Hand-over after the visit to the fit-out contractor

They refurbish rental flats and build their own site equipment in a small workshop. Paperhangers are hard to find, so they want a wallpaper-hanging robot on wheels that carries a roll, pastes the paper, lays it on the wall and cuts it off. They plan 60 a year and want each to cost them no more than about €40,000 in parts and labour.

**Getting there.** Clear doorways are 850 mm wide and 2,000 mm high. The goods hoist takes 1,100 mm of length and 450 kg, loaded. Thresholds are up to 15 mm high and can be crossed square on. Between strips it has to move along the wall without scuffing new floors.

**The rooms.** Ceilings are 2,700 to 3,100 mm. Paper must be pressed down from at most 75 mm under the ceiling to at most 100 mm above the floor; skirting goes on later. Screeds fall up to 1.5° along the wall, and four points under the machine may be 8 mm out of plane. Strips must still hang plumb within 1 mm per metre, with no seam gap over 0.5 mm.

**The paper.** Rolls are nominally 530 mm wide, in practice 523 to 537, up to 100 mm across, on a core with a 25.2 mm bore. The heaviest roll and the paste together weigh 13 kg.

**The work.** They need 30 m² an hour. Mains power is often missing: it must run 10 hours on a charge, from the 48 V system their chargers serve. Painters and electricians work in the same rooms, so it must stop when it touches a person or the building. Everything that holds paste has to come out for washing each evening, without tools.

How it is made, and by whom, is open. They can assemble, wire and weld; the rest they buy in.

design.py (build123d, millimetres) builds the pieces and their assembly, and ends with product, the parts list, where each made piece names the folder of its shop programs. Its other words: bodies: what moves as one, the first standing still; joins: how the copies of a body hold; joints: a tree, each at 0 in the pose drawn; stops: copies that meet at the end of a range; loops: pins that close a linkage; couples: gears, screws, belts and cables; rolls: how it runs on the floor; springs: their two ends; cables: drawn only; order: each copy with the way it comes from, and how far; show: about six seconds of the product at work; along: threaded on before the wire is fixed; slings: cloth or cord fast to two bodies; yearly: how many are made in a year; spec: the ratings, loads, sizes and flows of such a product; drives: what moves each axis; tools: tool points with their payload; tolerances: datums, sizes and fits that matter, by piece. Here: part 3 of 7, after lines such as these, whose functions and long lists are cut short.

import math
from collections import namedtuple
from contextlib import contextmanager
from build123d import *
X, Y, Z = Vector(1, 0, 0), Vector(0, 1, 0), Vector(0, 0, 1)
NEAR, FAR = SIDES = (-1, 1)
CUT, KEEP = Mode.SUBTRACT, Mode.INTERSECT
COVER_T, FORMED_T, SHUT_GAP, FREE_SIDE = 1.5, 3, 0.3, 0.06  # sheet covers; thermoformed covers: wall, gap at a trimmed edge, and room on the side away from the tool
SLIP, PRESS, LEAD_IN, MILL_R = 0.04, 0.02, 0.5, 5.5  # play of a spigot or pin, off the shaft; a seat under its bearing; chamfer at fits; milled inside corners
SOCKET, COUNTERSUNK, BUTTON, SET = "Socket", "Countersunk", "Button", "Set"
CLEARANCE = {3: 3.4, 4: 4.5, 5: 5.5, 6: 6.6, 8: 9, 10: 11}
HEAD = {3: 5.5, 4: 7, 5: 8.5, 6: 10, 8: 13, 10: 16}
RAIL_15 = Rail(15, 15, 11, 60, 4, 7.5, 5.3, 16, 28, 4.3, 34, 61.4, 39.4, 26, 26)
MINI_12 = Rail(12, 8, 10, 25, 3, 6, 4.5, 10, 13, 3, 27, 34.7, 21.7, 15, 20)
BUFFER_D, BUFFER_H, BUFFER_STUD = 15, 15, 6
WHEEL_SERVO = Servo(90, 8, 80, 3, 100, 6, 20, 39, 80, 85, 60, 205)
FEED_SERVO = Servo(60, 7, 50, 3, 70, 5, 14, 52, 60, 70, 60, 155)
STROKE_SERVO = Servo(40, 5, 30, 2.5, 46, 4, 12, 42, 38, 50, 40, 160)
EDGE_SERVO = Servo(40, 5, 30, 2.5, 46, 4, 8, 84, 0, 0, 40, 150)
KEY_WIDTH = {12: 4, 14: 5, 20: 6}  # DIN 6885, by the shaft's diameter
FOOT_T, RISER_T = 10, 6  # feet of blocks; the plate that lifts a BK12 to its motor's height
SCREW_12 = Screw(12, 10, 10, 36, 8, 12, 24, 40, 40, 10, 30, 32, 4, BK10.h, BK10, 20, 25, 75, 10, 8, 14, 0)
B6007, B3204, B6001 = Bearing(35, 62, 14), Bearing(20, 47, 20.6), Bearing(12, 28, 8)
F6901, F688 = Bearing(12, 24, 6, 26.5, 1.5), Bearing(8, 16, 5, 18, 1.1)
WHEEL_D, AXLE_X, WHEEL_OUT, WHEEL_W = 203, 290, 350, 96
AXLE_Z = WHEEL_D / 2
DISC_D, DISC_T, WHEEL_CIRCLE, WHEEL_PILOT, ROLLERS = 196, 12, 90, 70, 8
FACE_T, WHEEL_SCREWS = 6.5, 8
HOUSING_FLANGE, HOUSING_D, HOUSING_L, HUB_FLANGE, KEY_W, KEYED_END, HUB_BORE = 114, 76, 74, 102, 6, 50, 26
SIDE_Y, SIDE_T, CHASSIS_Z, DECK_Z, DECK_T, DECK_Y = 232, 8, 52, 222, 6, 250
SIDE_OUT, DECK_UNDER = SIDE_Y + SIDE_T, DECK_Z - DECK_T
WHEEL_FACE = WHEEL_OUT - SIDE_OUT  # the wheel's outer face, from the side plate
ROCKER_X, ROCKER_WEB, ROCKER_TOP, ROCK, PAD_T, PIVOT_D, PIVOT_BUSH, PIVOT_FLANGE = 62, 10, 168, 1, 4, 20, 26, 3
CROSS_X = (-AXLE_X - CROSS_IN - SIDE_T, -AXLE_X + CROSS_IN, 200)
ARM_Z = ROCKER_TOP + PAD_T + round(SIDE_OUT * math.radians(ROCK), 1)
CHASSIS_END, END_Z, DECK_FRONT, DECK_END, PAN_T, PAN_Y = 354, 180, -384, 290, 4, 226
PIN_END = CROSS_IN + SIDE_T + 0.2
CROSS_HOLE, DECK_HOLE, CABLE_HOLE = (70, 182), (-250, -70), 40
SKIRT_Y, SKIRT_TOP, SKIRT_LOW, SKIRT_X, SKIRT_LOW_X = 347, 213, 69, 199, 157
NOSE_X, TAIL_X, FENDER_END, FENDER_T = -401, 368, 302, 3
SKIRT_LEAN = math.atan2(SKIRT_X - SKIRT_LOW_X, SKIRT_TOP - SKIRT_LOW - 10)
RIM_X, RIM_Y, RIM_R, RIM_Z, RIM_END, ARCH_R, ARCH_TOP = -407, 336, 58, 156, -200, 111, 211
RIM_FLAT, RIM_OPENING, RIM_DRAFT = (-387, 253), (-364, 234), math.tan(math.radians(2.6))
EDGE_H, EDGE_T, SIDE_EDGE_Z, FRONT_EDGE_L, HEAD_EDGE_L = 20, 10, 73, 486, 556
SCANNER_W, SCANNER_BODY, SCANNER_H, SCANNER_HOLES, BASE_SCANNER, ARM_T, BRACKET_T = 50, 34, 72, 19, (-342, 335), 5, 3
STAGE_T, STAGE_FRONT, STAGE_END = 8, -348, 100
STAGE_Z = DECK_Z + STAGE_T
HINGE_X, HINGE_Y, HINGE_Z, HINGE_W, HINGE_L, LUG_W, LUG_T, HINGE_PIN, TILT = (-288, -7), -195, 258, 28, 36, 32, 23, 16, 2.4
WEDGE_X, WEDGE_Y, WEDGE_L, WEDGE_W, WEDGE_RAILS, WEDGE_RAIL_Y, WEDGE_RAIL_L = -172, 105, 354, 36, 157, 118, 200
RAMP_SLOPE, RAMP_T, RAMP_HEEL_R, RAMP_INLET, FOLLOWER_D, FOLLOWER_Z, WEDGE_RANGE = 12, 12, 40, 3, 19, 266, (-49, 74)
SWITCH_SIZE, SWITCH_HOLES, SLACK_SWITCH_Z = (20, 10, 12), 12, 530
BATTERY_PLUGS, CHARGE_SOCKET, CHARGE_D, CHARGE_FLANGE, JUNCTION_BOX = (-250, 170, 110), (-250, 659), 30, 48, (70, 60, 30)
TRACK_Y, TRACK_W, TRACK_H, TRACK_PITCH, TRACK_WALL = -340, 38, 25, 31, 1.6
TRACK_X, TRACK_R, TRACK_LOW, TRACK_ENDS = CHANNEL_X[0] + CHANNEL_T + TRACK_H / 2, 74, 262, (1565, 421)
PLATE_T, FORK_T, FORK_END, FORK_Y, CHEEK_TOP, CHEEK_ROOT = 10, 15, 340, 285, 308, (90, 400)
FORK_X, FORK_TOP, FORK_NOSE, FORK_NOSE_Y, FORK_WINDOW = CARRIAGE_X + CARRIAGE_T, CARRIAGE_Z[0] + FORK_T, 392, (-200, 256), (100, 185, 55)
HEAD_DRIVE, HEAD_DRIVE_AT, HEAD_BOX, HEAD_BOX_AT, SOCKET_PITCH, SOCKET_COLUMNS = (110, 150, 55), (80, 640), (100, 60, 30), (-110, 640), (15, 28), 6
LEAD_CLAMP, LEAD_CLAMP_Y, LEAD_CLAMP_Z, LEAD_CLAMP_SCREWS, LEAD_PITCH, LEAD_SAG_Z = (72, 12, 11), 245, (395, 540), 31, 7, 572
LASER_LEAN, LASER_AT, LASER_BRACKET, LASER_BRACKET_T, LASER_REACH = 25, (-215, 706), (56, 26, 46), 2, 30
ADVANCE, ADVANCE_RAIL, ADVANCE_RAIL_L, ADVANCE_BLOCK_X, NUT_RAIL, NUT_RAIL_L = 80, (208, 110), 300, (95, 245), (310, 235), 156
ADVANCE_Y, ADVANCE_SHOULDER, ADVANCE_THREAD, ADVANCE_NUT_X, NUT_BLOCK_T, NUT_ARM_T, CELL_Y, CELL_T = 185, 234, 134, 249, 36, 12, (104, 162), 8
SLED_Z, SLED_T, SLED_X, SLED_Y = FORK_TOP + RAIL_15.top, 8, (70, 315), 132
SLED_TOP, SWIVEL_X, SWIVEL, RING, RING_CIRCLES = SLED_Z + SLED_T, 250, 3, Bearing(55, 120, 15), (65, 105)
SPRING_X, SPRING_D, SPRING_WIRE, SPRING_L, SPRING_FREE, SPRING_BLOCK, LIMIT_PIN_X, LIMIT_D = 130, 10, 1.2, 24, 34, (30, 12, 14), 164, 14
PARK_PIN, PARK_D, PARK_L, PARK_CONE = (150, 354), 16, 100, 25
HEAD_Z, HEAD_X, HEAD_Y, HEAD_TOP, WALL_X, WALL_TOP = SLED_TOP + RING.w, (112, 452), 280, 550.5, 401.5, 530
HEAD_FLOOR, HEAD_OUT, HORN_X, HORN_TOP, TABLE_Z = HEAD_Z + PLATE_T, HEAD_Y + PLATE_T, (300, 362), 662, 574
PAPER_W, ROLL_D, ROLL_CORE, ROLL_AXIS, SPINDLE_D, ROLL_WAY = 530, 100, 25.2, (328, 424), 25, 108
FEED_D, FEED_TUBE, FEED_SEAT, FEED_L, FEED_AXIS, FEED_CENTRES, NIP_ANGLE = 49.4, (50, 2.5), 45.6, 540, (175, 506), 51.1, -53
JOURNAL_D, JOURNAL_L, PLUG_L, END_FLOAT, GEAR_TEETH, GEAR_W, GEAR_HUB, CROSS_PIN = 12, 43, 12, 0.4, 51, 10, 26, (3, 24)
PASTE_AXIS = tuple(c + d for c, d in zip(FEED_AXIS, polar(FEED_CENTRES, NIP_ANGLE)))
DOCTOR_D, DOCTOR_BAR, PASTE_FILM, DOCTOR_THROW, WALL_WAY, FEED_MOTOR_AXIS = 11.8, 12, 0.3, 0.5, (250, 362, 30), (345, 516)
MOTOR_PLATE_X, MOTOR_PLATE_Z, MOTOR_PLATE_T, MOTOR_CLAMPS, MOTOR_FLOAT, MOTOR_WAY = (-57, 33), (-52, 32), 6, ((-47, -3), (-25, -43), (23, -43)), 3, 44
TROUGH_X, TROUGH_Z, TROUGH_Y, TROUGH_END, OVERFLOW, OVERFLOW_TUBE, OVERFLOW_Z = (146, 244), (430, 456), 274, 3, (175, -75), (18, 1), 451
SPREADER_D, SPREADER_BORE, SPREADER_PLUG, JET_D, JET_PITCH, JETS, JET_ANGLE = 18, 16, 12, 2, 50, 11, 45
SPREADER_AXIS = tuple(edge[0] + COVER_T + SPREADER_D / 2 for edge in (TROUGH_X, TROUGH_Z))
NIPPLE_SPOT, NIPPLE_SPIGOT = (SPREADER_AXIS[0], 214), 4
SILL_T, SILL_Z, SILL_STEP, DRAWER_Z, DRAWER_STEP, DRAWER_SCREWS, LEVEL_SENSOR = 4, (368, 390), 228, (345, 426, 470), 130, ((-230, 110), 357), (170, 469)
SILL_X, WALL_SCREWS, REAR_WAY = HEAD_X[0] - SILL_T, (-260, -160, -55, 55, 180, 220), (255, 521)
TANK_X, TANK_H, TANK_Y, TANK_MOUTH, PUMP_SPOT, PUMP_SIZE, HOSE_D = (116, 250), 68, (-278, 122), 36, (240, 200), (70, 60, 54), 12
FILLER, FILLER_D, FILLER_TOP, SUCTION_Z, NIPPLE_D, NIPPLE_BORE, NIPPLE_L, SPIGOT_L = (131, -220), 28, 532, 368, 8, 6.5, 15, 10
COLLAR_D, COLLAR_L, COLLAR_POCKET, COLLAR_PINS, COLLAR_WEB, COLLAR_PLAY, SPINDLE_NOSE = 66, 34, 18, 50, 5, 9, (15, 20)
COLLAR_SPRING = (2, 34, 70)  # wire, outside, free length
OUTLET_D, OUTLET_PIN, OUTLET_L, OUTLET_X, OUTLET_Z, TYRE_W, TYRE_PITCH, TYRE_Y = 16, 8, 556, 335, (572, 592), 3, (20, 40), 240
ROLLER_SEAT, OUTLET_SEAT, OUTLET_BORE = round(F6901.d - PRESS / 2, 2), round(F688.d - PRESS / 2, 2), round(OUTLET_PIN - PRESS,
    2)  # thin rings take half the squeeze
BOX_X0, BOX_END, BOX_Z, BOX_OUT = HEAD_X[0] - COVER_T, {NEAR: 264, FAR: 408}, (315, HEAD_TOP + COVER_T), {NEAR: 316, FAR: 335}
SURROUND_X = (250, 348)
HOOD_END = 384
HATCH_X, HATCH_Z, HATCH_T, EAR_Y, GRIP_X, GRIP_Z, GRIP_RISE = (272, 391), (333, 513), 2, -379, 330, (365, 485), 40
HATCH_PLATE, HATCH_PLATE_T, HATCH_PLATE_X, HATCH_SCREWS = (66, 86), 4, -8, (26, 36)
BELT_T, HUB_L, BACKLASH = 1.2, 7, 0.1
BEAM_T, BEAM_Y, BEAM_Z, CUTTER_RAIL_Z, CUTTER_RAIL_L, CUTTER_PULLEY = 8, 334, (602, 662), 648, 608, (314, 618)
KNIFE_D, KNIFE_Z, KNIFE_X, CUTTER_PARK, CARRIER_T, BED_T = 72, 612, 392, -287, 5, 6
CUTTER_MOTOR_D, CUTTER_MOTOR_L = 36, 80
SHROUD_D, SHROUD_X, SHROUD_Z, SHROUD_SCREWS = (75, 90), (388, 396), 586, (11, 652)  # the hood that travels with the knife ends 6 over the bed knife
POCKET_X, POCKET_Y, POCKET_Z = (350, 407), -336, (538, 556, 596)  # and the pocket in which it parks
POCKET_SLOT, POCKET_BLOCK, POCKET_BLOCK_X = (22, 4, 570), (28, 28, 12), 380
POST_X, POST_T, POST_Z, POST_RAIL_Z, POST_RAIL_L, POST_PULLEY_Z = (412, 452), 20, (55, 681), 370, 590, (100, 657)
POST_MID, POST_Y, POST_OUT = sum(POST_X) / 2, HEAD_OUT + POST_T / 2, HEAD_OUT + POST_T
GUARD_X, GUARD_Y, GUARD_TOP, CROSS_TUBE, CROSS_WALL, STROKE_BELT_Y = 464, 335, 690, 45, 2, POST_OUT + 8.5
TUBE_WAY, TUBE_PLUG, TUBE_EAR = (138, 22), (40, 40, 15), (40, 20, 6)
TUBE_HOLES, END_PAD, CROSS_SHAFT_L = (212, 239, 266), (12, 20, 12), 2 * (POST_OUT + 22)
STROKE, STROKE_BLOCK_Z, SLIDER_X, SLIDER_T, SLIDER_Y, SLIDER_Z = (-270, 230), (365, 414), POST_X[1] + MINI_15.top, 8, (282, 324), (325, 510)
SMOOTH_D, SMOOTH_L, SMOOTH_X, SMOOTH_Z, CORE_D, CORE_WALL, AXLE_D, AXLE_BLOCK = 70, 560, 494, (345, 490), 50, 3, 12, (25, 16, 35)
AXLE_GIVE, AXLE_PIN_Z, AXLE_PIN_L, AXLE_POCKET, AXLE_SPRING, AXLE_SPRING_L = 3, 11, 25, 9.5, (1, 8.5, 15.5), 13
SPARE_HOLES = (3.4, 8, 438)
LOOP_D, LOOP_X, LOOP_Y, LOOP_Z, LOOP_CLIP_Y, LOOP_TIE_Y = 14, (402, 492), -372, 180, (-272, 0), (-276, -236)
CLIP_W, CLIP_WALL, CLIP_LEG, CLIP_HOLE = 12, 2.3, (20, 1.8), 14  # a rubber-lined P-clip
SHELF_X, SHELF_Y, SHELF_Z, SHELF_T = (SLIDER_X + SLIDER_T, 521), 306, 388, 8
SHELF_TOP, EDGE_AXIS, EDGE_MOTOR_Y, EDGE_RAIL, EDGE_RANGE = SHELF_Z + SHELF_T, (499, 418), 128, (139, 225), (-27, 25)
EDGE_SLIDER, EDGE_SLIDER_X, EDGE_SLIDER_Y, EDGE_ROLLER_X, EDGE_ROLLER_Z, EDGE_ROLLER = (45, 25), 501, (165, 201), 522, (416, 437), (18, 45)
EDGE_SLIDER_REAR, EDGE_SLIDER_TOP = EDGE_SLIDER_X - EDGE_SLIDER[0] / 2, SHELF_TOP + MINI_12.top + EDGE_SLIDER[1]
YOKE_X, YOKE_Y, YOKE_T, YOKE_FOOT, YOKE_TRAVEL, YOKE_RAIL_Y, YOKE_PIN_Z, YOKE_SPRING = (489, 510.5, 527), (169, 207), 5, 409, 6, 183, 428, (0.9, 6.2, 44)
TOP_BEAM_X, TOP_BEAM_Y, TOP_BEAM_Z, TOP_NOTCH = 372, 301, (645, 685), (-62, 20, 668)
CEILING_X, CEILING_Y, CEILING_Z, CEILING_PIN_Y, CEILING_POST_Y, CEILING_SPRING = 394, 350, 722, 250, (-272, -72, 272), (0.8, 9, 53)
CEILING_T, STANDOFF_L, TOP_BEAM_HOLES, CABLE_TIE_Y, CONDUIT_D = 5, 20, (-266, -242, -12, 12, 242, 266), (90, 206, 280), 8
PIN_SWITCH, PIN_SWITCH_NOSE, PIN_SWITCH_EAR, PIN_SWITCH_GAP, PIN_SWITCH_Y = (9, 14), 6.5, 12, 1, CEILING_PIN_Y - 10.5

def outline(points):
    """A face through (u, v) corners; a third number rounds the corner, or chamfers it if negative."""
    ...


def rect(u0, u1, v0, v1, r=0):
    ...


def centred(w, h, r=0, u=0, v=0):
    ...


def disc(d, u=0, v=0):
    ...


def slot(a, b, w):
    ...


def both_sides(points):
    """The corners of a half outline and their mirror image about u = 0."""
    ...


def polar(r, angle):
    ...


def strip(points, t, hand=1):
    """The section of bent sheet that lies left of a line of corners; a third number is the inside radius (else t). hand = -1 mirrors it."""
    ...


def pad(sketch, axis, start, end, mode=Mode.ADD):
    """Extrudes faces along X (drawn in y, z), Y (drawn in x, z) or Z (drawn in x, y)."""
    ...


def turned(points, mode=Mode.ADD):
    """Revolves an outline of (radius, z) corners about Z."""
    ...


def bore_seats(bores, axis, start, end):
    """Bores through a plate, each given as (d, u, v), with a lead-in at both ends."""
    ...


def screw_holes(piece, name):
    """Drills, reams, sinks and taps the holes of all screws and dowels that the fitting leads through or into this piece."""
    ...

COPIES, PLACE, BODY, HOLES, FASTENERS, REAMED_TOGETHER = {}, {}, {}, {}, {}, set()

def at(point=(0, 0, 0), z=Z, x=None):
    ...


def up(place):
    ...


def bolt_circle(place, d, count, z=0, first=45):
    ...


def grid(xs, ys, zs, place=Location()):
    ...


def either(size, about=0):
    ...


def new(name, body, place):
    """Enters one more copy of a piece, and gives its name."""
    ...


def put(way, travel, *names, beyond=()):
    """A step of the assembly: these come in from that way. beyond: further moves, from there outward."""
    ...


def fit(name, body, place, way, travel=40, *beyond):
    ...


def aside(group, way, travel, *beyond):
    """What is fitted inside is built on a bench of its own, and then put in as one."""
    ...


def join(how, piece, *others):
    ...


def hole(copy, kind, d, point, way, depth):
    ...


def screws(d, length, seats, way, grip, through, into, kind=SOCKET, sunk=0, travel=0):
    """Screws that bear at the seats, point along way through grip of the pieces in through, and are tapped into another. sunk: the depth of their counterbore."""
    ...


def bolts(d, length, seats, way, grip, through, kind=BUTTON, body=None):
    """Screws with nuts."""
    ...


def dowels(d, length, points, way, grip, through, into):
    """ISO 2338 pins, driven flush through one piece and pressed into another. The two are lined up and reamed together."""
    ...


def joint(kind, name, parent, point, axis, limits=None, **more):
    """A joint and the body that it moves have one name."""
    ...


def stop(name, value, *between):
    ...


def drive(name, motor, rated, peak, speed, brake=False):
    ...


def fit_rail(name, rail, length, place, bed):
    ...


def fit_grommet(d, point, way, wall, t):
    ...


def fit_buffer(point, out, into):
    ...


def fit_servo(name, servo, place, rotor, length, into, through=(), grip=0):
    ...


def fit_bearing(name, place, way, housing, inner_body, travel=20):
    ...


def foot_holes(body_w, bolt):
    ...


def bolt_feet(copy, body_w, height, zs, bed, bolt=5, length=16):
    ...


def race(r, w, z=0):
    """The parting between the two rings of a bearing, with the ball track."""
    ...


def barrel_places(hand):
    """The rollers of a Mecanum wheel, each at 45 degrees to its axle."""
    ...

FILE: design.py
def make_parking_pin():
    """Its cone centres the swivel as the head comes home."""
    r = (PARK_D - 0.4) / 2
    with BuildPart() as pin:
        turned([(0, 0), (r, 0, -LEAD_IN), (r, PARK_L - PARK_CONE), (1, PARK_L), (0, PARK_L)])
        screw_holes(pin, "Parking pin")
    return pin.part


def make_switch(name):
    """A flat inductive switch; its back lies on z = 0."""
    with BuildPart() as switch:
        pad(centred(*SWITCH_SIZE[:2], 1), Z, 0, SWITCH_SIZE[2])
        screw_holes(switch, name)
    return switch.part


def socket_spot(column, row):
    return (column - (SOCKET_COLUMNS - 1) / 2) * SOCKET_PITCH[0], row * SOCKET_PITCH[1] / 2


def make_head_box():
    """Its back lies on z = 0, with two mounting ears; two rows of M8 sockets stand on its face."""
    w, h, depth = HEAD_BOX
    with BuildPart() as box:
        pad(centred(w, h + 24, 2), Z, 0, 2)
        pad(centred(w, h, 2), Z, 0, depth - 6)
        pad([disc(10, *socket_spot(column, row)) for column in range(SOCKET_COLUMNS) for row in (-1, 1)], Z, depth - 6, depth)
        screw_holes(box, "Head junction box")
    return box.part


def make_lead_clamp():
    """A bridge over a row of seven leads; its feet stand on z = 0."""
    length, w, h = LEAD_CLAMP
    with BuildPart() as clamp:
        pad(centred(length, w, 2), Z, 0, h)
        pad(centred(7 * LEAD_PITCH + 2, w), Z, 0, LEAD_PITCH + 0.5, CUT)
        screw_holes(clamp, "Lead clamp")
    return clamp.part


def make_laser_bracket():
    w, leg, arm = LASER_BRACKET
    with BuildPart() as bracket:
        pad(strip([(0, leg), (0, 0), polar(arm, -LASER_LEAN)], LASER_BRACKET_T), Y, *either(w / 2))
        screw_holes(bracket, "Laser bracket")
    return bracket.part


def make_chain_bracket():
    x, y = TRACK_X + 2 * TRACK_R + TRACK_H / 2, -FORK_Y - PLATE_T
    with BuildPart() as bracket:
        pad(strip([(x + 32, y), (x, y), (x, TRACK_Y - TRACK_W / 2)], BRACKET_T), Z, 362, TRACK_ENDS[1] - 3)
        screw_holes(bracket, "Chain bracket")
    return bracket.part


def make_advance_nut_block():
    """Drawn about the ball nut. One arm carries the load cell; the other rides on a rail, which takes the cell's moment off the nut."""
    seat, reach = SLED_TOP - FORK_TOP - SCREW_12.height, CELL_Y[1] - 20 - ADVANCE_Y
    under, end = RAIL_15.top - SCREW_12.height, NUT_RAIL[1] + RAIL_15.block_w / 2 + 2 - ADVANCE_Y
    with BuildPart() as block:
        pad(outline([(reach, -17), (19, -17, -2), (19, under, MILL_R), (end, under), (end, under + NUT_ARM_T), (-15, under + NUT_ARM_T), (-18, seat, MILL_R),
            (reach, seat)]), Z, 0, NUT_BLOCK_T)
        bore_seats([(SCREW_12.nut, 0, 0)], Z, 0, NUT_BLOCK_T)
        screw_holes(block, "Advance nut block")
    return block.part


def make_load_cell():
    with BuildPart() as cell:
        pad(rect(-9, 9, *CELL_Y), Z, 0, CELL_T)
        pad(slot((0, sum(CELL_Y) / 2 - 4), (0, sum(CELL_Y) / 2 + 4), 10), Z, 0, CELL_T, CUT)
        screw_holes(cell, "Load cell")
    return cell.part


def make_sled():
    with BuildPart() as sled:
        pad(rect(*SLED_X, *either(SLED_Y), 6), Z, 0, SLED_T)
        pad(disc(RING_CIRCLES[0], SWIVEL_X), Z, 0, SLED_T, CUT)
        screw_holes(sled, "Advance plate")
    return sled.part


def make_swivel_ring(outer, name):
    """Each ring is relieved on the face that the other one is bolted by."""
    parting = (RING_CIRCLES[0] + RING_CIRCLES[1]) / 4
    with BuildPart() as ring:
        if outer:
            turned([(RING.d / 2, 0), *race(parting + 0.05, RING.w - 1, 0), (RING.d / 2, RING.w - 1, -LEAD_IN)])
        else:
            turned([(RING.bore / 2, 1), (parting, 1), *race(parting, RING.w - 1)[1:], (parting, RING.w), (RING.bore / 2, RING.w)])
        screw_holes(ring, name)
    return ring.part


def make_spring_block():
    with BuildPart() as block:
        pad(centred(*SPRING_BLOCK[:2]), Z, 0, SPRING_BLOCK[2])
        screw_holes(block, "Spring block")
    return block.part

# ---------------------------------------------------------------- paste box and cutter


def make_head_floor(milling_stock=0):
    """The head sides are dowelled to its two milled edges."""
    play = 2 * (SWIVEL_X - LIMIT_PIN_X) * math.sin(math.radians(SWIVEL))
    with BuildPart() as floor:
        pad(rect(HEAD_X[0], WALL_X - COVER_T, *either(HEAD_Y + milling_stock)), Z, 0, PLATE_T)
        pad(disc(round(LIMIT_D + play, 1), LIMIT_PIN_X), Z, 0, PLATE_T, CUT)
        screw_holes(floor, "Head floor")
    return floor.part


def make_sill():
    """It stiffens the floor's rear edge, carries the trough, and takes the parking pin."""
    (low, high), end = SILL_Z, TROUGH_Y + TROUGH_END
    with BuildPart() as sill:
        pad(outline([(-end, HEAD_Z), (end, HEAD_Z), (end, high, 3), (SILL_STEP, high, 3), (SILL_STEP, low, 3), (-end, low, 3)]), X, 0, SILL_T)
        pad(disc(PARK_D, *PARK_PIN), X, 0, SILL_T, CUT)
        screw_holes(sill, "Sill")
    return sill.part


def make_head_side(s, name):
    (rear, front), (horn, nose) = HEAD_X, HORN_X
    with BuildPart() as side:
        pad(outline([(rear, HEAD_Z), (front, HEAD_Z), (front, TABLE_Z), (nose, TABLE_Z, 0.5), (nose, HORN_TOP), (horn + 40, HORN_TOP, 4),
            (horn + 40, OUTLET_Z[1] + 22, 4), (horn, OUTLET_Z[1] + 4, 6), (horn, HEAD_TOP, 1), (rear, HEAD_TOP)]), Y, *either(PLATE_T / 2))
        pad(disc(ROLL_WAY, *ROLL_AXIS) if s == NEAR else disc(MOTOR_WAY, *FEED_MOTOR_AXIS), Y, *either(PLATE_T), CUT)
        bore_seats([*[(ROLLER_SEAT, *axis) for axis in (FEED_AXIS, PASTE_AXIS)], *[(OUTLET_SEAT, OUTLET_X, z) for z in OUTLET_Z]], Y, *either(PLATE_T / 2))
        screw_holes(side, name)
    return side.part


def make_motor_plate():
    """Drawn about the feed servo's axis."""
    (rear, front), (low, high) = MOTOR_PLATE_X, MOTOR_PLATE_Z
    with BuildPart() as plate:
        pad(outline([(rear, low, -20), (front, low, 4), (front, high, 4), (rear, high, -20)]), Y, -MOTOR_PLATE_T, 0)
        pad(disc(FEED_SERVO.pilot + 0.3), Y, -MOTOR_PLATE_T, 0, CUT)
        screw_holes(plate, "Feed motor plate")
    return plate.part


def make_head_wall(low, name):
    """The paste box's front wall, whose hem is screwed to the floor's edge, or its rear wall over the trough; the face lies on x = 0."""
    with BuildPart() as wall:
        pad(strip([(17, HEAD_Y), (0, HEAD_Y), (0, -HEAD_Y), (17, -HEAD_Y)], COVER_T), Z, low, WALL_TOP)
        if low == HEAD_FLOOR:
            pad(rect(*either(HEAD_Y - 5), HEAD_Z, low), X, 0, COVER_T)
        screw_holes(wall, name)
    return wall.part


def make_roller_tube():
    """Both ends are ground out for the journals. Once these are welded in, the outside is ground true to their bearing seats, to 0.02."""
    bore, seat = FEED_TUBE[0] / 2 - FEED_TUBE[1], FEED_SEAT / 2
    with BuildPart() as tube:
        turned([(seat, 0), (FEED_D / 2, 0), (FEED_D / 2, FEED_L), (seat, FEED_L), (seat, FEED_L - PLUG_L - 1), (bore, FEED_L - PLUG_L - 1), (bore, PLUG_L + 1),
            (seat, PLUG_L + 1)])
    return tube.part


def make_roller_journal():
    """z = 0 lies at the tube's end. It slides into its bearing, so that the near head side goes on by hand."""
    plug, r = (FEED_SEAT - SLIP) / 2, (JOURNAL_D - PRESS) / 2
    land = HEAD_Y - F6901.flange_t - (FEED_L + END_FLOAT) / 2
    with BuildPart() as journal:
        turned([(0, -PLUG_L), (plug, -PLUG_L, -LEAD_IN), (plug, 0), (JOURNAL_D / 2 + 1.5, 0), (JOURNAL_D / 2 + 1.5, land), (r, land), (r, JOURNAL_L, -LEAD_IN),
            (0, JOURNAL_L)])
        screw_holes(journal, "Roller journal")
    return journal.part


def involute_gear(teeth, module=1):
    """A 20 degree spur gear with a tooth on +x."""
    pitch, base = teeth * module / 2, teeth * module / 2 * math.cos(math.radians(20))
    involute = lambda r: math.tan(math.acos(min(base / r, 1))) - math.acos(min(base / r, 1))
    half = lambda r: math.degrees((math.pi * module / 2 - BACKLASH) / (2 * pitch) + involute(pitch) - involute(r))
    radii, edges = (pitch - 1.25 * module, pitch, pitch + module), []
    for k in range(teeth):
        rising, falling, following = ([polar(r, 360 * n / teeth + s * half(r)) for r in radii] for n, s in ((k, -1), (k, 1), (k + 1, -1)))
        edges += [Edge.make_three_point_arc(*rising), Edge.make_line(rising[2], falling[2]), Edge.make_three_point_arc(*falling[::-1]),
            Edge.make_line(falling[0], following[0])]
    return Face(Wire(edges))

def make_gear(cut=True):
    with BuildPart() as gear:
        pad(involute_gear(GEAR_TEETH) if cut else disc(GEAR_TEETH + 2), Z, 0, GEAR_W)
        turned([(0, 0), (GEAR_HUB / 2 + 2, 0), (GEAR_HUB / 2 + 2, GEAR_W), (GEAR_HUB / 2, GEAR_W, 1), (GEAR_HUB / 2, 2 * GEAR_W), (0, 2 * GEAR_W)])
        pad(disc(JOURNAL_D), Z, 0, 2 * GEAR_W, CUT)
        screw_holes(gear, "Roller gear")
    return gear.part


def pulley_r(pulley):
    return pulley.teeth * pulley.pitch / (2 * math.pi) - 0.085 * pulley.pitch


def make_pulley(pulley, name, hub=HUB_L, keyed=False):
    """Drawn at its tip circle, with the belt's middle on z = 0."""
    r, half = pulley_r(pulley), pulley.belt / 2 + 0.3
    with BuildPart() as wheel:
        turned([(0, -half - 0.7), (r + 2, -half - 0.7), (r + 2, -half), (r, -half), (r, half), (r + 2, half), (r + 2, half + 0.7), (0, half + 0.7)])
        if hub:
            pad(disc(pulley.hub), Z, half, half + 0.7 + hub)
        pad(disc(pulley.bore), Z, -20, 20, CUT)
        if keyed:
            key_w = KEY_WIDTH[pulley.bore]
            pad(rect(0, (pulley.bore + key_w) / 2 - 0.2, *either(key_w / 2)), Z, -20, 20, CUT)
        screw_holes(wheel, name)
    return wheel.part


def make_belt(first, second, span):
    """Round a pulley at the origin and another at x = span."""

    def loop(t):
        a, b = pulley_r(first) + t, pulley_r(second) + t
        lean = math.degrees(math.acos((a - b) / span))
        ends = [[Vector(polar(a, angle)) for angle in (lean, 180, -lean)], [Vector(span, 0) + Vector(polar(b, angle)) for angle in (-lean, 0, lean)]]
        return Face(Wire([Edge.make_three_point_arc(*ends[0]), Edge.make_line(ends[0][2], ends[1][0]), Edge.make_three_point_arc(*ends[1]),
            Edge.make_line(ends[1][2], ends[0][0])]))

    with BuildPart() as belt:
        pad(loop(BELT_T), Z, *either(first.belt / 2))
        pad(loop(0), Z, *either(first.belt / 2), CUT)
    return belt.part


def make_rod(d, length, name, bore=0, lead_in=0):
    """A bar or tube about z, with the holes that the fitting puts in it."""
    with BuildPart() as rod:
        pad(disc(d), Z, *either(length / 2))
        if lead_in:
            chamfer(rod.edges().filter_by(GeomType.CIRCLE), lead_in)
        if bore:
            pad(disc(bore), Z, *either(length / 2), CUT)
        screw_holes(rod, name)
    return rod.part


def make_outlet_roller():
    with BuildPart() as roller:
        pad(disc(OUTLET_D), Z, *either(OUTLET_L / 2))
        for s in SIDES:
            turned([(r, s * (OUTLET_L / 2 - depth)) for r, depth in ((0, 0), (OUTLET_BORE / 2, 0), (OUTLET_BORE / 2, 20), (0, 22.4))], CUT)
    return roller.part


def make_trough():
    (rear, front), (low, rim) = TROUGH_X, TROUGH_Z
    with BuildPart() as trough:
        pad(strip([(rear, rim), (rear, low), (front, low), (front, rim)], COVER_T), Y, *either(TROUGH_Y))
        pad([disc(NIPPLE_D, *NIPPLE_SPOT), disc(OVERFLOW_TUBE[0] + 0.2, *OVERFLOW)], Z, low, low + COVER_T, CUT)
    return trough.part


def make_trough_end():
    """It closes the trough below the roller's journal, and reaches back to the drawer's front."""
    with BuildPart() as end:
        pad(rect(SILL_X, TROUGH_X[1], *TROUGH_Z), Y, *either(TROUGH_END / 2))
        pad(disc(SPREADER_PLUG, *SPREADER_AXIS), Y, *either(TROUGH_END), CUT)  # a brush goes through the spreader pipe
    return end.part


def make_spreader():
    """It lies along z in the trough's rear corner; the nipple enters from +y, which is down."""
    with BuildPart() as pipe:
        pad(disc(SPREADER_D), Z, *either(TROUGH_Y))
        pad(disc(SPREADER_BORE), Z, *either(TROUGH_Y), CUT)
        pad(disc(NIPPLE_D, 0, NIPPLE_SPOT[1]), Y, 0, SPREADER_D, CUT)
        screw_holes(pipe, "Spreader pipe")
    return pipe.part


def make_spreader_plug():
    """The head's side keeps it in while the drawer is shut."""
    r = SPREADER_PLUG / 2 + 0.2
    with BuildPart() as plug:
        turned([(0, -6), (r, -6, -1), (r, 0), (r + 2, 0), (r + 2, 2, LEAD_IN), (0, 2)])
    return plug.part


def make_drawer_front():
    (low, step, high), end = DRAWER_Z, TROUGH_Y + TROUGH_END
    with BuildPart() as front:
        pad(outline([(-end, low, 3), (DRAWER_STEP, low, 3), (DRAWER_STEP, step, 6), (end, step, 3), (end, high, 3), (-end, high, 3)]), X, -TROUGH_END, 0)
        screw_holes(front, "Drawer front")
    return front.part


def make_nipple():
    """The trough is filled and emptied through it."""
    r, bore = NIPPLE_D / 2, NIPPLE_BORE / 2
    with BuildPart() as nipple:
        turned([(bore, NIPPLE_SPIGOT), (r - 0.05, NIPPLE_SPIGOT), (r - 0.05, 0), (r + 2, 0), (r + 2, -2), (r, -2), (r, -10), (r + 0.6, -10), (r - 0.2, -NIPPLE_L),
            (bore, -NIPPLE_L)])
    return nipple.part


def make_tank():
    """Its wide mouth lies under the trough's overflow, and lets a brush in; the pump draws through a dip tube."""
    (rear, front), (near, far), tap_x, tap_z = TANK_X, TANK_Y, NIPPLE_SPOT[0], SUCTION_Z - HEAD_FLOOR
    with BuildPart() as tank:
        pad(rect(rear, front, near, far, 12), Z, 0, TANK_H)
        pad(rect(rear + 2, front - 2, near + 2, far - 2, 10), Z, 2, TANK_H - 2, CUT)
        pad([disc(FILLER_D - 4, *FILLER), slot(OVERFLOW, (OVERFLOW[0], OVERFLOW[1] + 30), TANK_MOUTH)], Z, TANK_H - 2, TANK_H, CUT)
        pad(centred(12, 12, 0, tap_x, far - 8), Z, 6, tap_z + 6)
        pad(disc(NIPPLE_D, tap_x, tap_z), Y, far, far + NIPPLE_L)
        pad(disc(NIPPLE_D, tap_x, far - 8), Z, 6, tap_z + 4, CUT)
        pad(disc(NIPPLE_BORE, tap_x, tap_z), Y, far - 8, far + NIPPLE_L, CUT)
    return tank.part


def make_filler_pipe():
    """It is pushed into the tank, and rises behind the rollers to the open top of the paste box."""
    r, top = FILLER_D / 2, FILLER_TOP - HEAD_FLOOR - TANK_H
    with BuildPart() as pipe:
        turned([(r - 4, -10), (r - 1.97, -10, -LEAD_IN), (r - 1.97, 0), (r, 0), (r, top), (r + 2, top), (r + 2, top + 14, 1), (1, top + 14), (1, top + 12),
            (r - 2, top + 12), (r - 2, 4), (r - 4, 2)])
    return pipe.part


def make_pump():
    """It stands on two ears; both spigots point along x."""
    (w, h, depth), z = PUMP_SIZE, SUCTION_Z - HEAD_FLOOR
    spigots = either(NIPPLE_SPOT[1] - PUMP_SPOT[1])
    with BuildPart() as pump:
        pad(centred(w, h + 24, 3), Z, 0, 2)
        pad(centred(w, h, 6), Z, 0, depth)
        pad([disc(NIPPLE_D, y, z) for y in spigots], X, w / 2, w / 2 + SPIGOT_L)
        pad([disc(NIPPLE_BORE, y, z) for y in spigots], X, w / 2 - 5, w / 2 + SPIGOT_L, CUT)
        screw_holes(pump, "Paste pump")
    return pump.part


def make_roll_spindle():
    """Its nose finds the roll's core from 5 aside; z = 0 lies on the far head side."""
    (tip, nose), length = SPINDLE_NOSE, HEAD_Y + BOX_OUT[NEAR] - HATCH_T
    with BuildPart() as spindle:
        turned([(0, 0), (SPINDLE_D / 2, 0), (SPINDLE_D / 2, length - nose), (tip / 2, length), (0, length)])
        screw_holes(spindle, "Roll spindle")
    return spindle.part


def make_roll_collar():
    """z = 0 lies on the roll; the spring stands in its pocket."""
    bore, pocket = SPINDLE_D / 2 + 0.3, COLLAR_SPRING[1] / 2 + 0.5
    with BuildPart() as collar:
        turned([(bore, 0, -2), (COLLAR_D / 2, 0, -LEAD_IN), (COLLAR_D / 2, COLLAR_L, -LEAD_IN), (pocket, COLLAR_L, -LEAD_IN), (pocket, COLLAR_L - COLLAR_POCKET),
            (bore, COLLAR_L - COLLAR_POCKET)])
        screw_holes(collar, "Roll collar")
    return collar.part


def make_hatch():
    face, (low, high) = -BOX_OUT[NEAR], HATCH_Z
    with BuildPart() as hatch:
        pad(strip([(HATCH_X[0], face + HATCH_T), (HATCH_X[1], face + HATCH_T), (HATCH_X[1], EAR_Y)][::-1], HATCH_T), Z, low, high)
        pad(outline([(0, low), (EAR_Y, low, -20), (EAR_Y, high, -20), (0, high)]), X, 0, 500, KEEP)
        screw_holes(hatch, "Roll hatch")
    return hatch.part


def make_hatch_plate():
    with BuildPart() as plate:
        pad(centred(*HATCH_PLATE, 6, HATCH_PLATE_X), Y, -HATCH_PLATE_T, 0)
        screw_holes(plate, "Hatch plate")
    return plate.part


def make_grip():
    """A bow handle; its feet stand on z = 0."""
    half = (GRIP_Z[1] - GRIP_Z[0]) / 2
    with BuildPart() as grip:
        with BuildLine(Plane.YZ) as bow:
            FilletPolyline((-half, 0), (-half, GRIP_RISE), (half, GRIP_RISE), (half, 0), radius=14)
        sweep(disc(8, 0, -half), bow.line)
        screw_holes(grip, "Hatch handle")
    return grip.part


def make_knob():
    with BuildPart() as knob:
        turned([(0, -16), (4, -16, -LEAD_IN), (4, 0), (8, 0), (8, 5), (16, 7), (16, 14, 2), (0, 14)])
        pad([disc(22, *polar(19, a)) for a in (30, 150, 270)], Z, 3, 14, CUT)
    return knob.part


def make_box_cover(s, name):
    """A tray over the gears or the belts, open toward the wall."""
    out, (low, high), lip = BOX_OUT[s], BOX_Z, HEAD_Y - 2
    with BuildPart() as cover:
        pad(strip([(lip + 22, low), (out, low), (out, high), (lip, high)], COVER_T, s), X, BOX_X0 + 2 * COVER_T + 1, BOX_END[s])
        pad(strip([(BOX_X0 + 10, s * out), (BOX_X0, s * out), (BOX_X0, s * HEAD_Y)][::s], COVER_T), Z, low + 2 * COVER_T + 1, high - 2 * COVER_T - 1)
        if s == FAR:
            pad(rect(HORN_X[0] - 1, HOOD_END + 1, high - 2 * COVER_T - 1, high), Y, *either(WHEEL_OUT), CUT)
            pad(rect(HOOD_END, BOX_END[s], lip, HEAD_OUT + 1), Z, high - COVER_T, high, CUT)
        screw_holes(cover, name)
    return cover.part


def make_hatch_surround():
    """It laps under the gear cover's edge, and frames the roll hatch."""
    out, low, high = BOX_OUT[NEAR] - COVER_T, BOX_Z[0] + COVER_T, BOX_Z[1] - COVER_T
    with BuildPart() as surround:
        pad(strip([(HEAD_OUT + 10, low), (out, low), (out, high), (HEAD_OUT + 1, high)], COVER_T, NEAR), X, *SURROUND_X)
        pad([rect(HORN_X[0] - 1, HOOD_END, high - 2 * COVER_T - 1, high), rect(HATCH_X[0] - 1, HOOD_END, HATCH_Z[0] - 1, HATCH_Z[1] + 1)], Y, *either(WHEEL_OUT), CUT)
    return surround.part


def make_belt_hood():
    """Over the outlet pulley."""
    out, lip, top = BOX_OUT[FAR] + COVER_T, HEAD_OUT + 3, BEAM_Z[0] - 5
    with BuildPart() as hood:
        pad(strip([(out, BOX_Z[1] - 26), (out, top), (lip, top)], COVER_T), X, HORN_X[0] + 2 * COVER_T + 1, HOOD_END - 2 * COVER_T - 1)
        pad(strip([(HOOD_END, lip), (HOOD_END, out), (HORN_X[0], out), (HORN_X[0], lip)], COVER_T), Z, BOX_Z[1] + 1, top - 2 * COVER_T - 1)
        screw_holes(hood, "Belt hood")
    return hood.part


def make_cutter_beam():
    with BuildPart() as beam:
        pad(outline(both_sides([(HEAD_OUT - 20, BEAM_Z[0] + 10), (HEAD_OUT - 10, BEAM_Z[0] - 4), (BEAM_Y, BEAM_Z[0] - 4, 8), (BEAM_Y, BEAM_Z[1], 8)])), X, 0,
            BEAM_T)
        pad(disc(22, -CUTTER_PULLEY[0], CUTTER_PULLEY[1]), X, 0, BEAM_T, CUT)
        screw_holes(beam, "Cutter beam")
    return beam.part


def make_cutter_motor():
    with BuildPart() as motor:
        turned([(0, -CUTTER_MOTOR_L), (CUTTER_MOTOR_D / 2, -CUTTER_MOTOR_L, 1.5), (CUTTER_MOTOR_D / 2, 0), (10.9, 0), (10.9, 2), (3.05, 2), (3.05, -4), (5, -4),
            (5, -10), (0, -10)])
        screw_holes(motor, "Cutter motor")
    return motor.part


def make_cutter_shaft():
    with BuildPart() as shaft:
        turned([(0, -9.9), (4.9, -9.9), (4.9, -4.1), (3, -4.1), (3, 24, -LEAD_IN), (0, 24)])
    return shaft.part


def make_knife_carrier():
    """On the rail block's top, x = 0."""
    with BuildPart() as carrier:
        pad(rect(-15.5, 15.5, KNIFE_Z - 9, CUTTER_RAIL_Z + 14, 3), X, 0, CARRIER_T)
        screw_holes(carrier, "Knife carrier")
    return carrier.part


def make_knife_hood(cover):
    """A rim round the knife's edge and the cover in front of it, both open toward the bed knife; drawn about the knife."""
    rear, front = (SHROUD_X[1], SHROUD_X[1] + COVER_T) if cover else SHROUD_X
    with BuildPart() as hood:
        pad(disc(SHROUD_D[1]), X, rear, front)
        pad([disc(14 if cover else SHROUD_D[0]), rect(*either(SHROUD_D[1]), -SHROUD_D[1], SHROUD_Z - KNIFE_Z)], X, rear, front, CUT)
        screw_holes(hood, "Knife cover" if cover else "Knife shroud")
    return hood.part


def make_knife_pocket():
    """It closes round the parked knife from below, outside and behind; the post guard closes it in front."""
    (rear, front), (foot, floor, top) = POCKET_X, POCKET_Z
    with BuildPart() as pocket:
        pad(strip([(-HEAD_OUT, foot), (-HEAD_OUT, floor + COVER_T), (POCKET_Y + COVER_T, floor + COVER_T), (POCKET_Y + COVER_T, top)], COVER_T), X,
            rear + 2 * COVER_T + 1, front)
        pad(strip([(rear, -HEAD_OUT - 2), (rear, POCKET_Y), (rear + 10, POCKET_Y)], COVER_T), Z, floor + 2 * COVER_T + 1, top)
        pad(slot(*[(x, POCKET_SLOT[2]) for x in either(POCKET_SLOT[0] / 2, POCKET_BLOCK_X)], POCKET_SLOT[1]), Y, POCKET_Y, POCKET_Y + COVER_T, CUT)
        screw_holes(pocket, "Knife pocket")
    return pocket.part


def make_belt_clamp(length, w, h, belt_w, name):
    """A block with a slot for the belt's run, which lies along y; the slot opens to z = 0 and its middle is x = 0."""
    with BuildPart() as clamp:
        pad(rect(-3, w - 3, *either(length / 2)), Z, 0, h)
        pad(rect(*either(BELT_T / 2 + 0.15), *either(length)), Z, 0, belt_w + 0.5, CUT)
        screw_holes(clamp, name)
    return clamp.part


def make_knife():
    """It floats on its pin, and a wave washer presses its flat side against the bed knife."""
    with BuildPart() as knife:
        turned([(4, -3), (8, -3), (8, 0), (KNIFE_D / 2, 0), (KNIFE_D / 2 - 5, 1), (9, 1), (9, 1.3), (4, 1.3)])
    return knife.part


def make_bed_knife(grinding_stock=0):
    with BuildPart() as bed:
        pad(rect(HORN_X[1] + 1, KNIFE_X + grinding_stock, *either(HEAD_OUT)), Z, 0, BED_T)
        screw_holes(bed, "Bed knife")
    return bed.part


def make_guide_plate():
    """Both edges are turned down between the head's sides: they stiffen it and let the paper slide on."""
    rear, front = KNIFE_X + 4, HEAD_X[1] - 4
    with BuildPart() as plate:
        pad(strip([(front, -14), (front, COVER_T), (rear, COVER_T), (rear, -14)], COVER_T), Y, *either(HEAD_Y - 2))
        pad(rect(rear + 2 * COVER_T + 1, front - 2 * COVER_T - 1, *either(HEAD_OUT - 0.5), 2), Z, 0, COVER_T)
        screw_holes(plate, "Guide plate")
    return plate.part


# ---------------------------------------------------------------- smoothing unit


def make_post(s, name):
    with BuildPart() as post:
        pad(rect(*POST_X, *POST_Z), Y, *either(POST_T / 2))
        bore_seats([(ROLLER_SEAT, POST_MID, POST_PULLEY_Z[1])], Y, *either(POST_T / 2))
        pad([*[disc(20, POST_MID - 2, z) for z in (170, 230, 290, 606)],
            *([disc(STROKE_SERVO.pilot, POST_MID, POST_PULLEY_Z[0])] if s == FAR else [])], Y, *either(POST_T), CUT)
        screw_holes(post, name)
    return post.part


def make_cross_tube():
    """It houses the stroke servo"""
    with BuildPart() as tube:
        pad(centred(CROSS_TUBE, CROSS_TUBE, 1), Y, *either(HEAD_OUT))
        pad(centred(CROSS_TUBE - 2 * CROSS_WALL, CROSS_TUBE - 2 * CROSS_WALL), Y, *either(HEAD_OUT), CUT)
        pad([disc(4, s * y, 0) for s in SIDES for y in TUBE_HOLES], X, 0, CROSS_TUBE, CUT)
        pad(disc(TUBE_WAY[1], 0, TUBE_WAY[0]), Z, 0, CROSS_TUBE, CUT)  # over the servo's socket
        screw_holes(tube, "Cross tube")
    return tube.part


def make_block(w, h, length, name, bores=(), lead_in=0):
    """A sawn bar that stands on z = 0; bores: the diameter and place of each hole along it."""
    with BuildPart() as block:
        pad(centred(w, h), Z, 0, length)
        if bores:
            pad([disc(*bore) for bore in bores], Z, 0, length, CUT)
        if lead_in:
            chamfer(block.edges().filter_by(GeomType.CIRCLE), lead_in)
        screw_holes(block, name)
    return block.part


def make_post_guard(s, name):
    rear = POST_X[0] - COVER_T
    with BuildPart() as guard:
        pad(strip([(GUARD_X, s * (SLIDER_Y[1] + 1)), (GUARD_X, s * GUARD_Y), (rear, s * GUARD_Y), (rear, s * (TOP_BEAM_Y + 1))][::s], COVER_T), Z, POST_Z[0],
            GUARD_TOP - 2 * COVER_T - 1)
        pad(strip([(GUARD_Y, GUARD_TOP - 10), (GUARD_Y, GUARD_TOP), (POST_OUT + 1, GUARD_TOP)], COVER_T, s), X, rear + 2 * COVER_T + 1, GUARD_X - 2 * COVER_T - 1)
        screw_holes(guard, name)
    return guard.part


def make_roller_carrier(s, name):
    with BuildPart() as carrier:
        pad(rect(s * SLIDER_Y[0], s * SLIDER_Y[1], *SLIDER_Z, 3), X, 0, SLIDER_T)
        pad([disc(SPARE_HOLES[0], y, SPARE_HOLES[2]) for y in either(SPARE_HOLES[1], s * POST_Y)], X, 0, SLIDER_T, CUT)
        screw_holes(carrier, name)
    return carrier.part


def make_axle_block():
    length, w, h = AXLE_BLOCK
    return make_block(length, h, w, "Axle block", [(AXLE_D, SMOOTH_X - SHELF_X[0] - AXLE_GIVE - length / 2)], LEAD_IN)


def make_shelf():
    with BuildPart() as shelf:
        pad(outline([(SHELF_X[0], -SHELF_Y), (SHELF_X[1], -SHELF_Y, -24), (SHELF_X[1], SHELF_Y, -24), (SHELF_X[0], SHELF_Y)]), Z, 0, SHELF_T)
        screw_holes(shelf, "Shelf")
    return shelf.part


def make_seam_slider():
    bore = (10, EDGE_AXIS[0] - EDGE_SLIDER_X, EDGE_SLIDER_TOP - EDGE_SLIDER[1] / 2 - EDGE_AXIS[1])
    return make_block(*EDGE_SLIDER, EDGE_SLIDER_Y[1] - EDGE_SLIDER_Y[0], "Seam roller slider", [bore], LEAD_IN)


def make_seam_yoke():
    """It lies on its rail block, and its leg carries the seam rollers beside the slider."""
    (rear, heel, front), (near, far), top = YOKE_X, YOKE_Y, EDGE_SLIDER_TOP + MINI_12.top + YOKE_T
    with BuildPart() as yoke:
        pad(strip([(far, YOKE_FOOT), (far, top), (near, top)], YOKE_T), X, heel, front)
        pad(rect(rear, heel, near, far - 2 * YOKE_T - 0.2), Z, top - YOKE_T, top)
        screw_holes(yoke, "Seam yoke")
    return yoke.part


def make_yoke_plate():
    """Behind the slider: it seats the yoke's spring, and is both its stops."""
    with BuildPart() as plate:
        pad(rect(YOKE_Y[0], YOKE_Y[1] + 4, YOKE_FOOT + 2, EDGE_SLIDER_TOP + MINI_12.top - 1, 2), X, -BRACKET_T, 0)
        screw_holes(plate, "Yoke plate")
    return plate.part


def make_roller_cap():
    """Its outer face lies on z = 0; the seat takes a 6001 bearing."""
    plug, seat = CORE_D / 2 - CORE_WALL - 0.05, (B6001.d - PRESS) / 2
    with BuildPart() as cap:
        turned([(seat, 0, -LEAD_IN), (CORE_D / 2, 0, -LEAD_IN), (CORE_D / 2, -2), (plug, -2), (plug, -16, -LEAD_IN), (seat - 2, -16), (seat - 2, -B6001.w),
            (seat, -B6001.w)])
    return cap.part


def make_plug():
    """A mated pair of round connectors in an adhesive saddle."""
    with BuildPart() as plug:
        pad(centred(16, 16), Z, 0, 4)
        for d, half in ((17, 6), (14, 16), (10, 22)):
            pad(disc(d, 0, 10), Y, *either(half))
    return plug.part


def make_top_beam():
    low, high = TOP_BEAM_Z
    with BuildPart() as beam:
        pad(strip([(POST_X[0], low), (POST_X[0], high), (TOP_BEAM_X, high)], BRACKET_T), Y, *either(TOP_BEAM_Y))
        pad(rect(*TOP_NOTCH, high + 20, 8), X, CEILING_X + 8, POST_X[0], CUT)
        pad(rect(TOP_BEAM_X, CEILING_X + 8, TOP_NOTCH[0], -10), Z, high - BRACKET_T, high, CUT)
        pad([disc(4, y, low + 6) for y in TOP_BEAM_HOLES], X, POST_X[0] - BRACKET_T, POST_X[0], CUT)
        slots = [slot(*[(CEILING_X, y) for y in either(0.7, s * CEILING_PIN_Y)], CLEARANCE[6]) for s in SIDES]  # the bar tilts without jamming
        pad([disc(CLEARANCE[6], CEILING_X), *slots, *[disc(5, CEILING_X + 3, s * y) for s in SIDES for y in CABLE_TIE_Y]], Z, high - BRACKET_T, high, CUT)
        screw_holes(beam, "Top beam")
    return beam.part


def make_cable_tie(corners):
    """A loop round these corners, in x and z."""
    with BuildPart() as tie:
        pad(Face(outline(corners).outer_wire().offset_2d(1)), Y, *either(1.8))
        pad(outline(corners), Y, *either(1.8), CUT)
    return tie.part


def make_beam_tie():
    """Round the top beam's web and the conduit that lies on it, through a hole in the flange."""
    (low, high), x = TOP_BEAM_Z, CEILING_X + 3
    return make_cable_tie([(POST_X[0] + 0.05, low - 0.05), (POST_X[0] + 0.05, high + CONDUIT_D + 0.1, 3), (x + 0.5, high + CONDUIT_D + 0.1, 3),
        (x + 0.5, high - BRACKET_T - 1), (POST_X[0] - BRACKET_T - 0.2, low - 0.05)])


def make_shelf_tie():
    """Round the shelf and the seam rollers' servo."""
    (rear, front), top = SHELF_X, EDGE_AXIS[1] + EDGE_SERVO.motor / 2 + 0.05
    return make_cable_tie(list(zip((rear - 0.05, front + 0.05, front + 0.05, rear - 0.05), (SHELF_Z - 0.05, SHELF_Z - 0.05, top, top))))


def make_lead_tie(left, right, top):
    """Round the shelf and the leads that lie on it."""
    rear, front = SHELF_X[0] - 0.05, SHELF_X[1] + 0.05
    return make_cable_tie([(rear, SHELF_Z - 0.05), (front, SHELF_Z - 0.05), (front, SHELF_TOP), (right, top, 3), (left, top, 3), (rear, SHELF_TOP)])


def make_conduit_clip():
    """Its legs lie on z = 0, and the conduit runs along y."""
    r = LOOP_D / 2 + CLIP_WALL
    with BuildPart() as clip:
        pad(disc(2 * r, 0, r), Y, *either(CLIP_W / 2))
        pad(outline([(0, -CLIP_W / 2), (CLIP_LEG[0], -CLIP_W / 2, 4), (CLIP_LEG[0], CLIP_W / 2, 4), (0, CLIP_W / 2)]), Z, 0, CLIP_LEG[1])
        pad(disc(LOOP_D, 0, r), Y, *either(CLIP_W), CUT)
        screw_holes(clip, "Conduit clip")
    return clip.part


def make_pin_switch():
    """Its ear lies on z = 0, and its sensing face looks down through the flange."""
    (d, height), ear = PIN_SWITCH, PIN_SWITCH_EAR
    with BuildPart() as switch:
        pad(slot((0, 0), (ear, 0), d), Z, 0, 2)
        pad(disc(d), Z, 0, height)
        pad(disc(PIN_SWITCH_NOSE), Z, PIN_SWITCH_GAP - BRACKET_T, 0)
        screw_holes(switch, "Pin switch")
    return switch.part


def make_ceiling_bar():
    with BuildPart() as bar:
        pad(centred(20, 2 * CEILING_Y, 4), Z, 0, CEILING_T)
        screw_holes(bar, "Ceiling bar")
    return bar.part


# ---------------------------------------------------------------- fitting: base


def fit_case(name, place, h, bed, length=6, sheet=0):
    """A unit is held by its two ears; on a sheet that is too thin to tap, with nuts."""
    case, ears = fit(name, BODY[bed], place, up(place)), grid([0], either(h / 2 + 7), [2], place)
    if sheet:
        bolts(4, length, ears, -up(place), 2 + sheet, [case, bed])
    else:
        screws(4, length, ears, -up(place), 2, [case], bed, BUTTON)
    return case


def fit_wheel_drive(end, s, plate):
    """Housing, bearings, hub and gear servo of one wheel."""
    name, out = f"wheel {'door' if end < 0 else 'wall'} {'near' if s == NEAR else 'far'}", Y * s
    place = at((end * AXLE_X, s * SIDE_OUT, AXLE_Z), out)
    with aside(name, out, 30):
        housing = fit("Wheel housing", BODY[plate], place, out)
        rings = [fit_bearing("Hub bearing", place * Pos(0, 0, z), way, housing, name) for z, way in ((2, -out), (HOUSING_L - B6007.w, out))]
        hub = fit("Wheel hub", name, place, out, 90)
        join("press", hub, *rings)
        join("snap", fit("Hub circlip", name, place * Pos(0, 0, 0.4), -out, 6), hub)
        join("press", fit("Hub plug", name, place * Pos(0, 0, WHEEL_FACE - 8), out, 10), hub)
    motor = fit_servo("Wheel servo", WHEEL_SERVO, place * Pos(0, 0, -SIDE_T), name, 25, housing, [plate], SIDE_T)
    joint("hinge", name, BODY[plate], place.position, Y)
    drive(name, motor, 55, 110, 360, brake=True)
    return name, end * s, place, hub


deck = fit("Deck", "base", at((0, 0, DECK_Z)), Z)
chassis_sides = [fit("Chassis side", "base", at((0, s * (SIDE_Y + SIDE_T / 2), 0)), -Z) for s in SIDES]
cross_plates = [fit("Cross plate", "base", at((x, 0, 0)), -Z, 170) for x in CROSS_X]
end_plate = fit("End plate", "base", at((CHASSIS_END, 0, 0)), X)
join("weld", deck, *chassis_sides, *cross_plates)  # stitched MAG fillets
for side in chassis_sides:
    join("weld", side, *cross_plates, end_plate)
rocker_pads = [fit("Rocker pad", "base", at((-AXLE_X, s * (SIDE_Y + SIDE_T / 2), ARM_Z)), -Z) for s in SIDES]
for rubber, side in zip(rocker_pads, chassis_sides):
    join("glue", rubber, side)

pivot = Vector(-AXLE_X, 0, AXLE_Z)
with aside("rocker", -Z, 130):
    webs = [fit("Rocker web", "rocker", at(pivot + X * s * (ROCKER_X - ROCKER_WEB / 2)), X * s) for s in SIDES]
    rocker_ends = [fit("Rocker end", "rocker", at(pivot + Y * s * (SIDE_Y + SIDE_T / 2)), Y * s) for s in SIDES]
    for s, web in zip(SIDES, webs):
        join("weld", web, *rocker_ends)
        join("press", fit("Rocker bush", "rocker", at(pivot + X * s * ROCKER_X, X * -s), X * s), web)
    wheel_drives = [fit_wheel_drive(-1, s, plate) for s, plate in zip(SIDES, rocker_ends)]
rocker_pin = fit("Rocker pin", "base", at(pivot, X), -X, 160)
for s in SIDES:
    join("snap", fit("Circlip 20", "base", at(pivot + X * s * (PIN_END + 0.05), X * s), X * s, 6), rocker_pin)
joint("hinge", "rocker", "base", pivot, X, (-ROCK, ROCK), holds_by="load")  # it tilts only to follow an uneven floor
for s, plate, rubber in zip(SIDES, rocker_ends, rocker_pads):
    stop("rocker", s * ROCK, plate, rubber)
wheel_drives += [fit_wheel_drive(1, s, plate) for s, plate in zip(SIDES, chassis_sides)]

with aside("floor pan", -Z, 60):
    floor_pan = fit("Floor pan", "base", at((0, 0, CHASSIS_Z)), Z)
    wheel_amplifiers = [fit_case("Wheel drive", at((x, s * 130, CHASSIS_Z)), 130, floor_pan) for x in (-110, 100) for s in SIDES]
    base_box = fit_case("Junction box", at((-5, 0, CHASSIS_Z)), JUNCTION_BOX[1], floor_pan)
for x, plate in zip(CROSS_X[1:], cross_plates[1:]):
    screws(4, 10, grid([x + SIDE_T / 2], (-170, 0, 170), [CHASSIS_Z - PAN_T]), Z, PAN_T, [floor_pan], plate, BUTTON)
front_edge_lead = Vector(NOSE_X, CROSS_HOLE[0], RIM_Z + EDGE_H / 2 + 2)
with aside("nose skirt", -X, 70):
    nose_skirt = fit("Nose skirt", "base", at(), -X)
    fit_grommet(8, front_edge_lead, X, nose_skirt, COVER_T)
screws(4, 12, grid([CROSS_X[0] + SIDE_T / 2], (-170, 0, 170), [CHASSIS_Z - PAN_T - COVER_T]), Z, PAN_T + COVER_T, [nose_skirt, floor_pan], cross_plates[0],
    BUTTON)
for s, side in zip(SIDES, chassis_sides):
    screws(4, 8, [(-343, s * (SIDE_OUT + COVER_T), 190)], Y * -s, COVER_T, [nose_skirt], side, BUTTON)
tail_skirt = fit("Tail skirt", "base", at(), X, 110)
screws(4, 12, grid([CHASSIS_END - SIDE_T / 2], (-170, 0, 170), [CHASSIS_Z - PAN_T - COVER_T]), Z, PAN_T + COVER_T, [tail_skirt, floor_pan], end_plate, BUTTON)
screws(4, 6, grid([DECK_END - 11], (-170, 0, 170), [DECK_Z + COVER_T]), -Z, COVER_T, [tail_skirt], deck, BUTTON)

for s, side in zip(SIDES, chassis_sides):
    for end in SIDES:
        place = Rot(0, 0, 90 - 90 * end) * Pos(SKIRT_LOW_X - 3, 0, SKIRT_LOW + 5) * Rot(0, math.degrees(SKIRT_LEAN), 0)
        liner = fit("Arch liner " + ("left" if s == end else "right"), "base", place, Y * s)
        screws(4, 8, grid([12], [s * end * (SIDE_OUT + COVER_T)], (0, 125), place), Y * -s, COVER_T, [liner], side, BUTTON)

tyres = []
for name, hand, place, hub in wheel_drives:
    rollers = [new("Mecanum roller", name, place * spot) for spot in barrel_places(hand)]
    face, wheel = put(up(place), 110, *[new(f"Mecanum {part} {'right' if hand > 0 else 'left'}", name, place) for part in ("face", "wheel")], *rollers)[:2]
    screws(6, 16, bolt_circle(place, WHEEL_CIRCLE, WHEEL_SCREWS, WHEEL_FACE - FACE_T, 12), -up(place), DISC_T - FACE_T, [wheel], hub)
    for point in bolt_circle(place, WHEEL_CIRCLE, WHEEL_SCREWS, WHEEL_FACE, 12):
        hole(face, "plain", HEAD[6] + 1, point, -up(place), FACE_T)
    tyres.append([name, *rollers])
for s in SIDES:
    middle = (SKIRT_X + FENDER_END) / 2
    fender = fit("Fender", "base", at((middle, 0, 0), Z, X * s), Z)
    screws(4, 8, grid(either(28, middle), [s * (SIDE_OUT + 1)], [DECK_Z + FENDER_T]), -Z, FENDER_T, [fender], deck, BUTTON)
rim = fit("Rim", "base", at(), Z, 80)
rim_top, rim_screws_y = DECK_Z + FORMED_T + FREE_SIDE, SIDE_OUT + 3
screws(4, 8, [*grid([-374], (-120, 120), [rim_top]), *grid([-220], either(rim_screws_y), [rim_top]), (-320, -rim_screws_y, rim_top)], -Z, rim_top - DECK_Z,
    [rim], deck, BUTTON)
draft = Vector(-1, 0, RIM_DRAFT).normalized()
join("glue", fit("Front safety edge", "base", at((RIM_X, 0, RIM_Z), draft, -Y), -X), rim)

with aside("base scanner", Z, 40):
    scanner_arm = fit("Scanner arm", "base", at((*BASE_SCANNER, rim_top)), Z)
    base_scanner = fit("Corner scanner", "base", at((*BASE_SCANNER, rim_top + ARM_T), Z, X + Y), Z)
    screws(4, 10, grid(either(SCANNER_HOLES, BASE_SCANNER[0]), [BASE_SCANNER[1]], [rim_top]), Z, ARM_T, [scanner_arm], base_scanner, COUNTERSUNK)
screws(4, 16, grid((-328, -302), [rim_screws_y], [rim_top + ARM_T]), -Z, rim_top + ARM_T - DECK_Z, [scanner_arm, rim], deck)


# ---------------------------------------------------------------- fitting: stage

stage_plate = fit("Stage plate", "base", at((0, 0, STAGE_Z)), Z)
screws(6, 16, grid((-236, 70), (-205, 215), [STAGE_Z]) + grid([-300], (-120, -30), [STAGE_Z]), -Z, STAGE_T, [stage_plate], deck)
side_skirts = []
for s, side in zip(SIDES, chassis_sides):
    skirt = fit("Side skirt", "base", at((0, 0, 0), Z, X * s), Y * s, 60)
    screws(4, 8, grid(either(90), [s * (SIDE_OUT + 2)], [STAGE_Z + COVER_T]), -Z, COVER_T, [skirt], stage_plate, BUTTON)
    screws(4, 10, grid(either(120), [s * (SIDE_Y + SIDE_T / 2)], [CHASSIS_Z - COVER_T]), Z, COVER_T, [skirt], side, BUTTON)
    side_skirts.append(skirt)
    join("glue", fit("Side safety edge", "base", at((0, s * SKIRT_Y, SIDE_EDGE_Z), Y * s, X * -s), Y * s), skirt)

hinge_blocks = [fit("Hinge block", "base", at((x, HINGE_Y, HINGE_Z), X * -s, Y * -s), Z) for s, x in zip(SIDES, HINGE_X)]
for block in hinge_blocks:
    bolt_feet(block, HINGE_W, HINGE_Z - STAGE_Z, (8, HINGE_L - 8), stage_plate, 6)
    dowels(5, 16, grid(either(foot_holes(HINGE_W, 6)), [STAGE_Z + FOOT_T - HINGE_Z], [HINGE_L / 2], PLACE[block]), -Z, FOOT_T, block, stage_plate)
wedge_blocks = []
for x in either(WEDGE_RAILS, WEDGE_X):
    fit_rail("Wedge rail", RAIL_15, WEDGE_RAIL_L, at((x, WEDGE_RAIL_Y, STAGE_Z), Z, Y), stage_plate)
    wedge_blocks.append(fit("Rail block 15", "wedge", at((x, WEDGE_Y, STAGE_Z), Z, Y), -Y, 130))
for value, s in zip(WEDGE_RANGE, SIDES):
    spot = (WEDGE_X - WEDGE_RAILS + 15.5, WEDGE_Y + value + s * (RAIL_15.block_l + BUFFER_D) / 2, STAGE_Z)
    stop("wedge", value, wedge_blocks[0], fit_buffer(spot, Z, stage_plate))
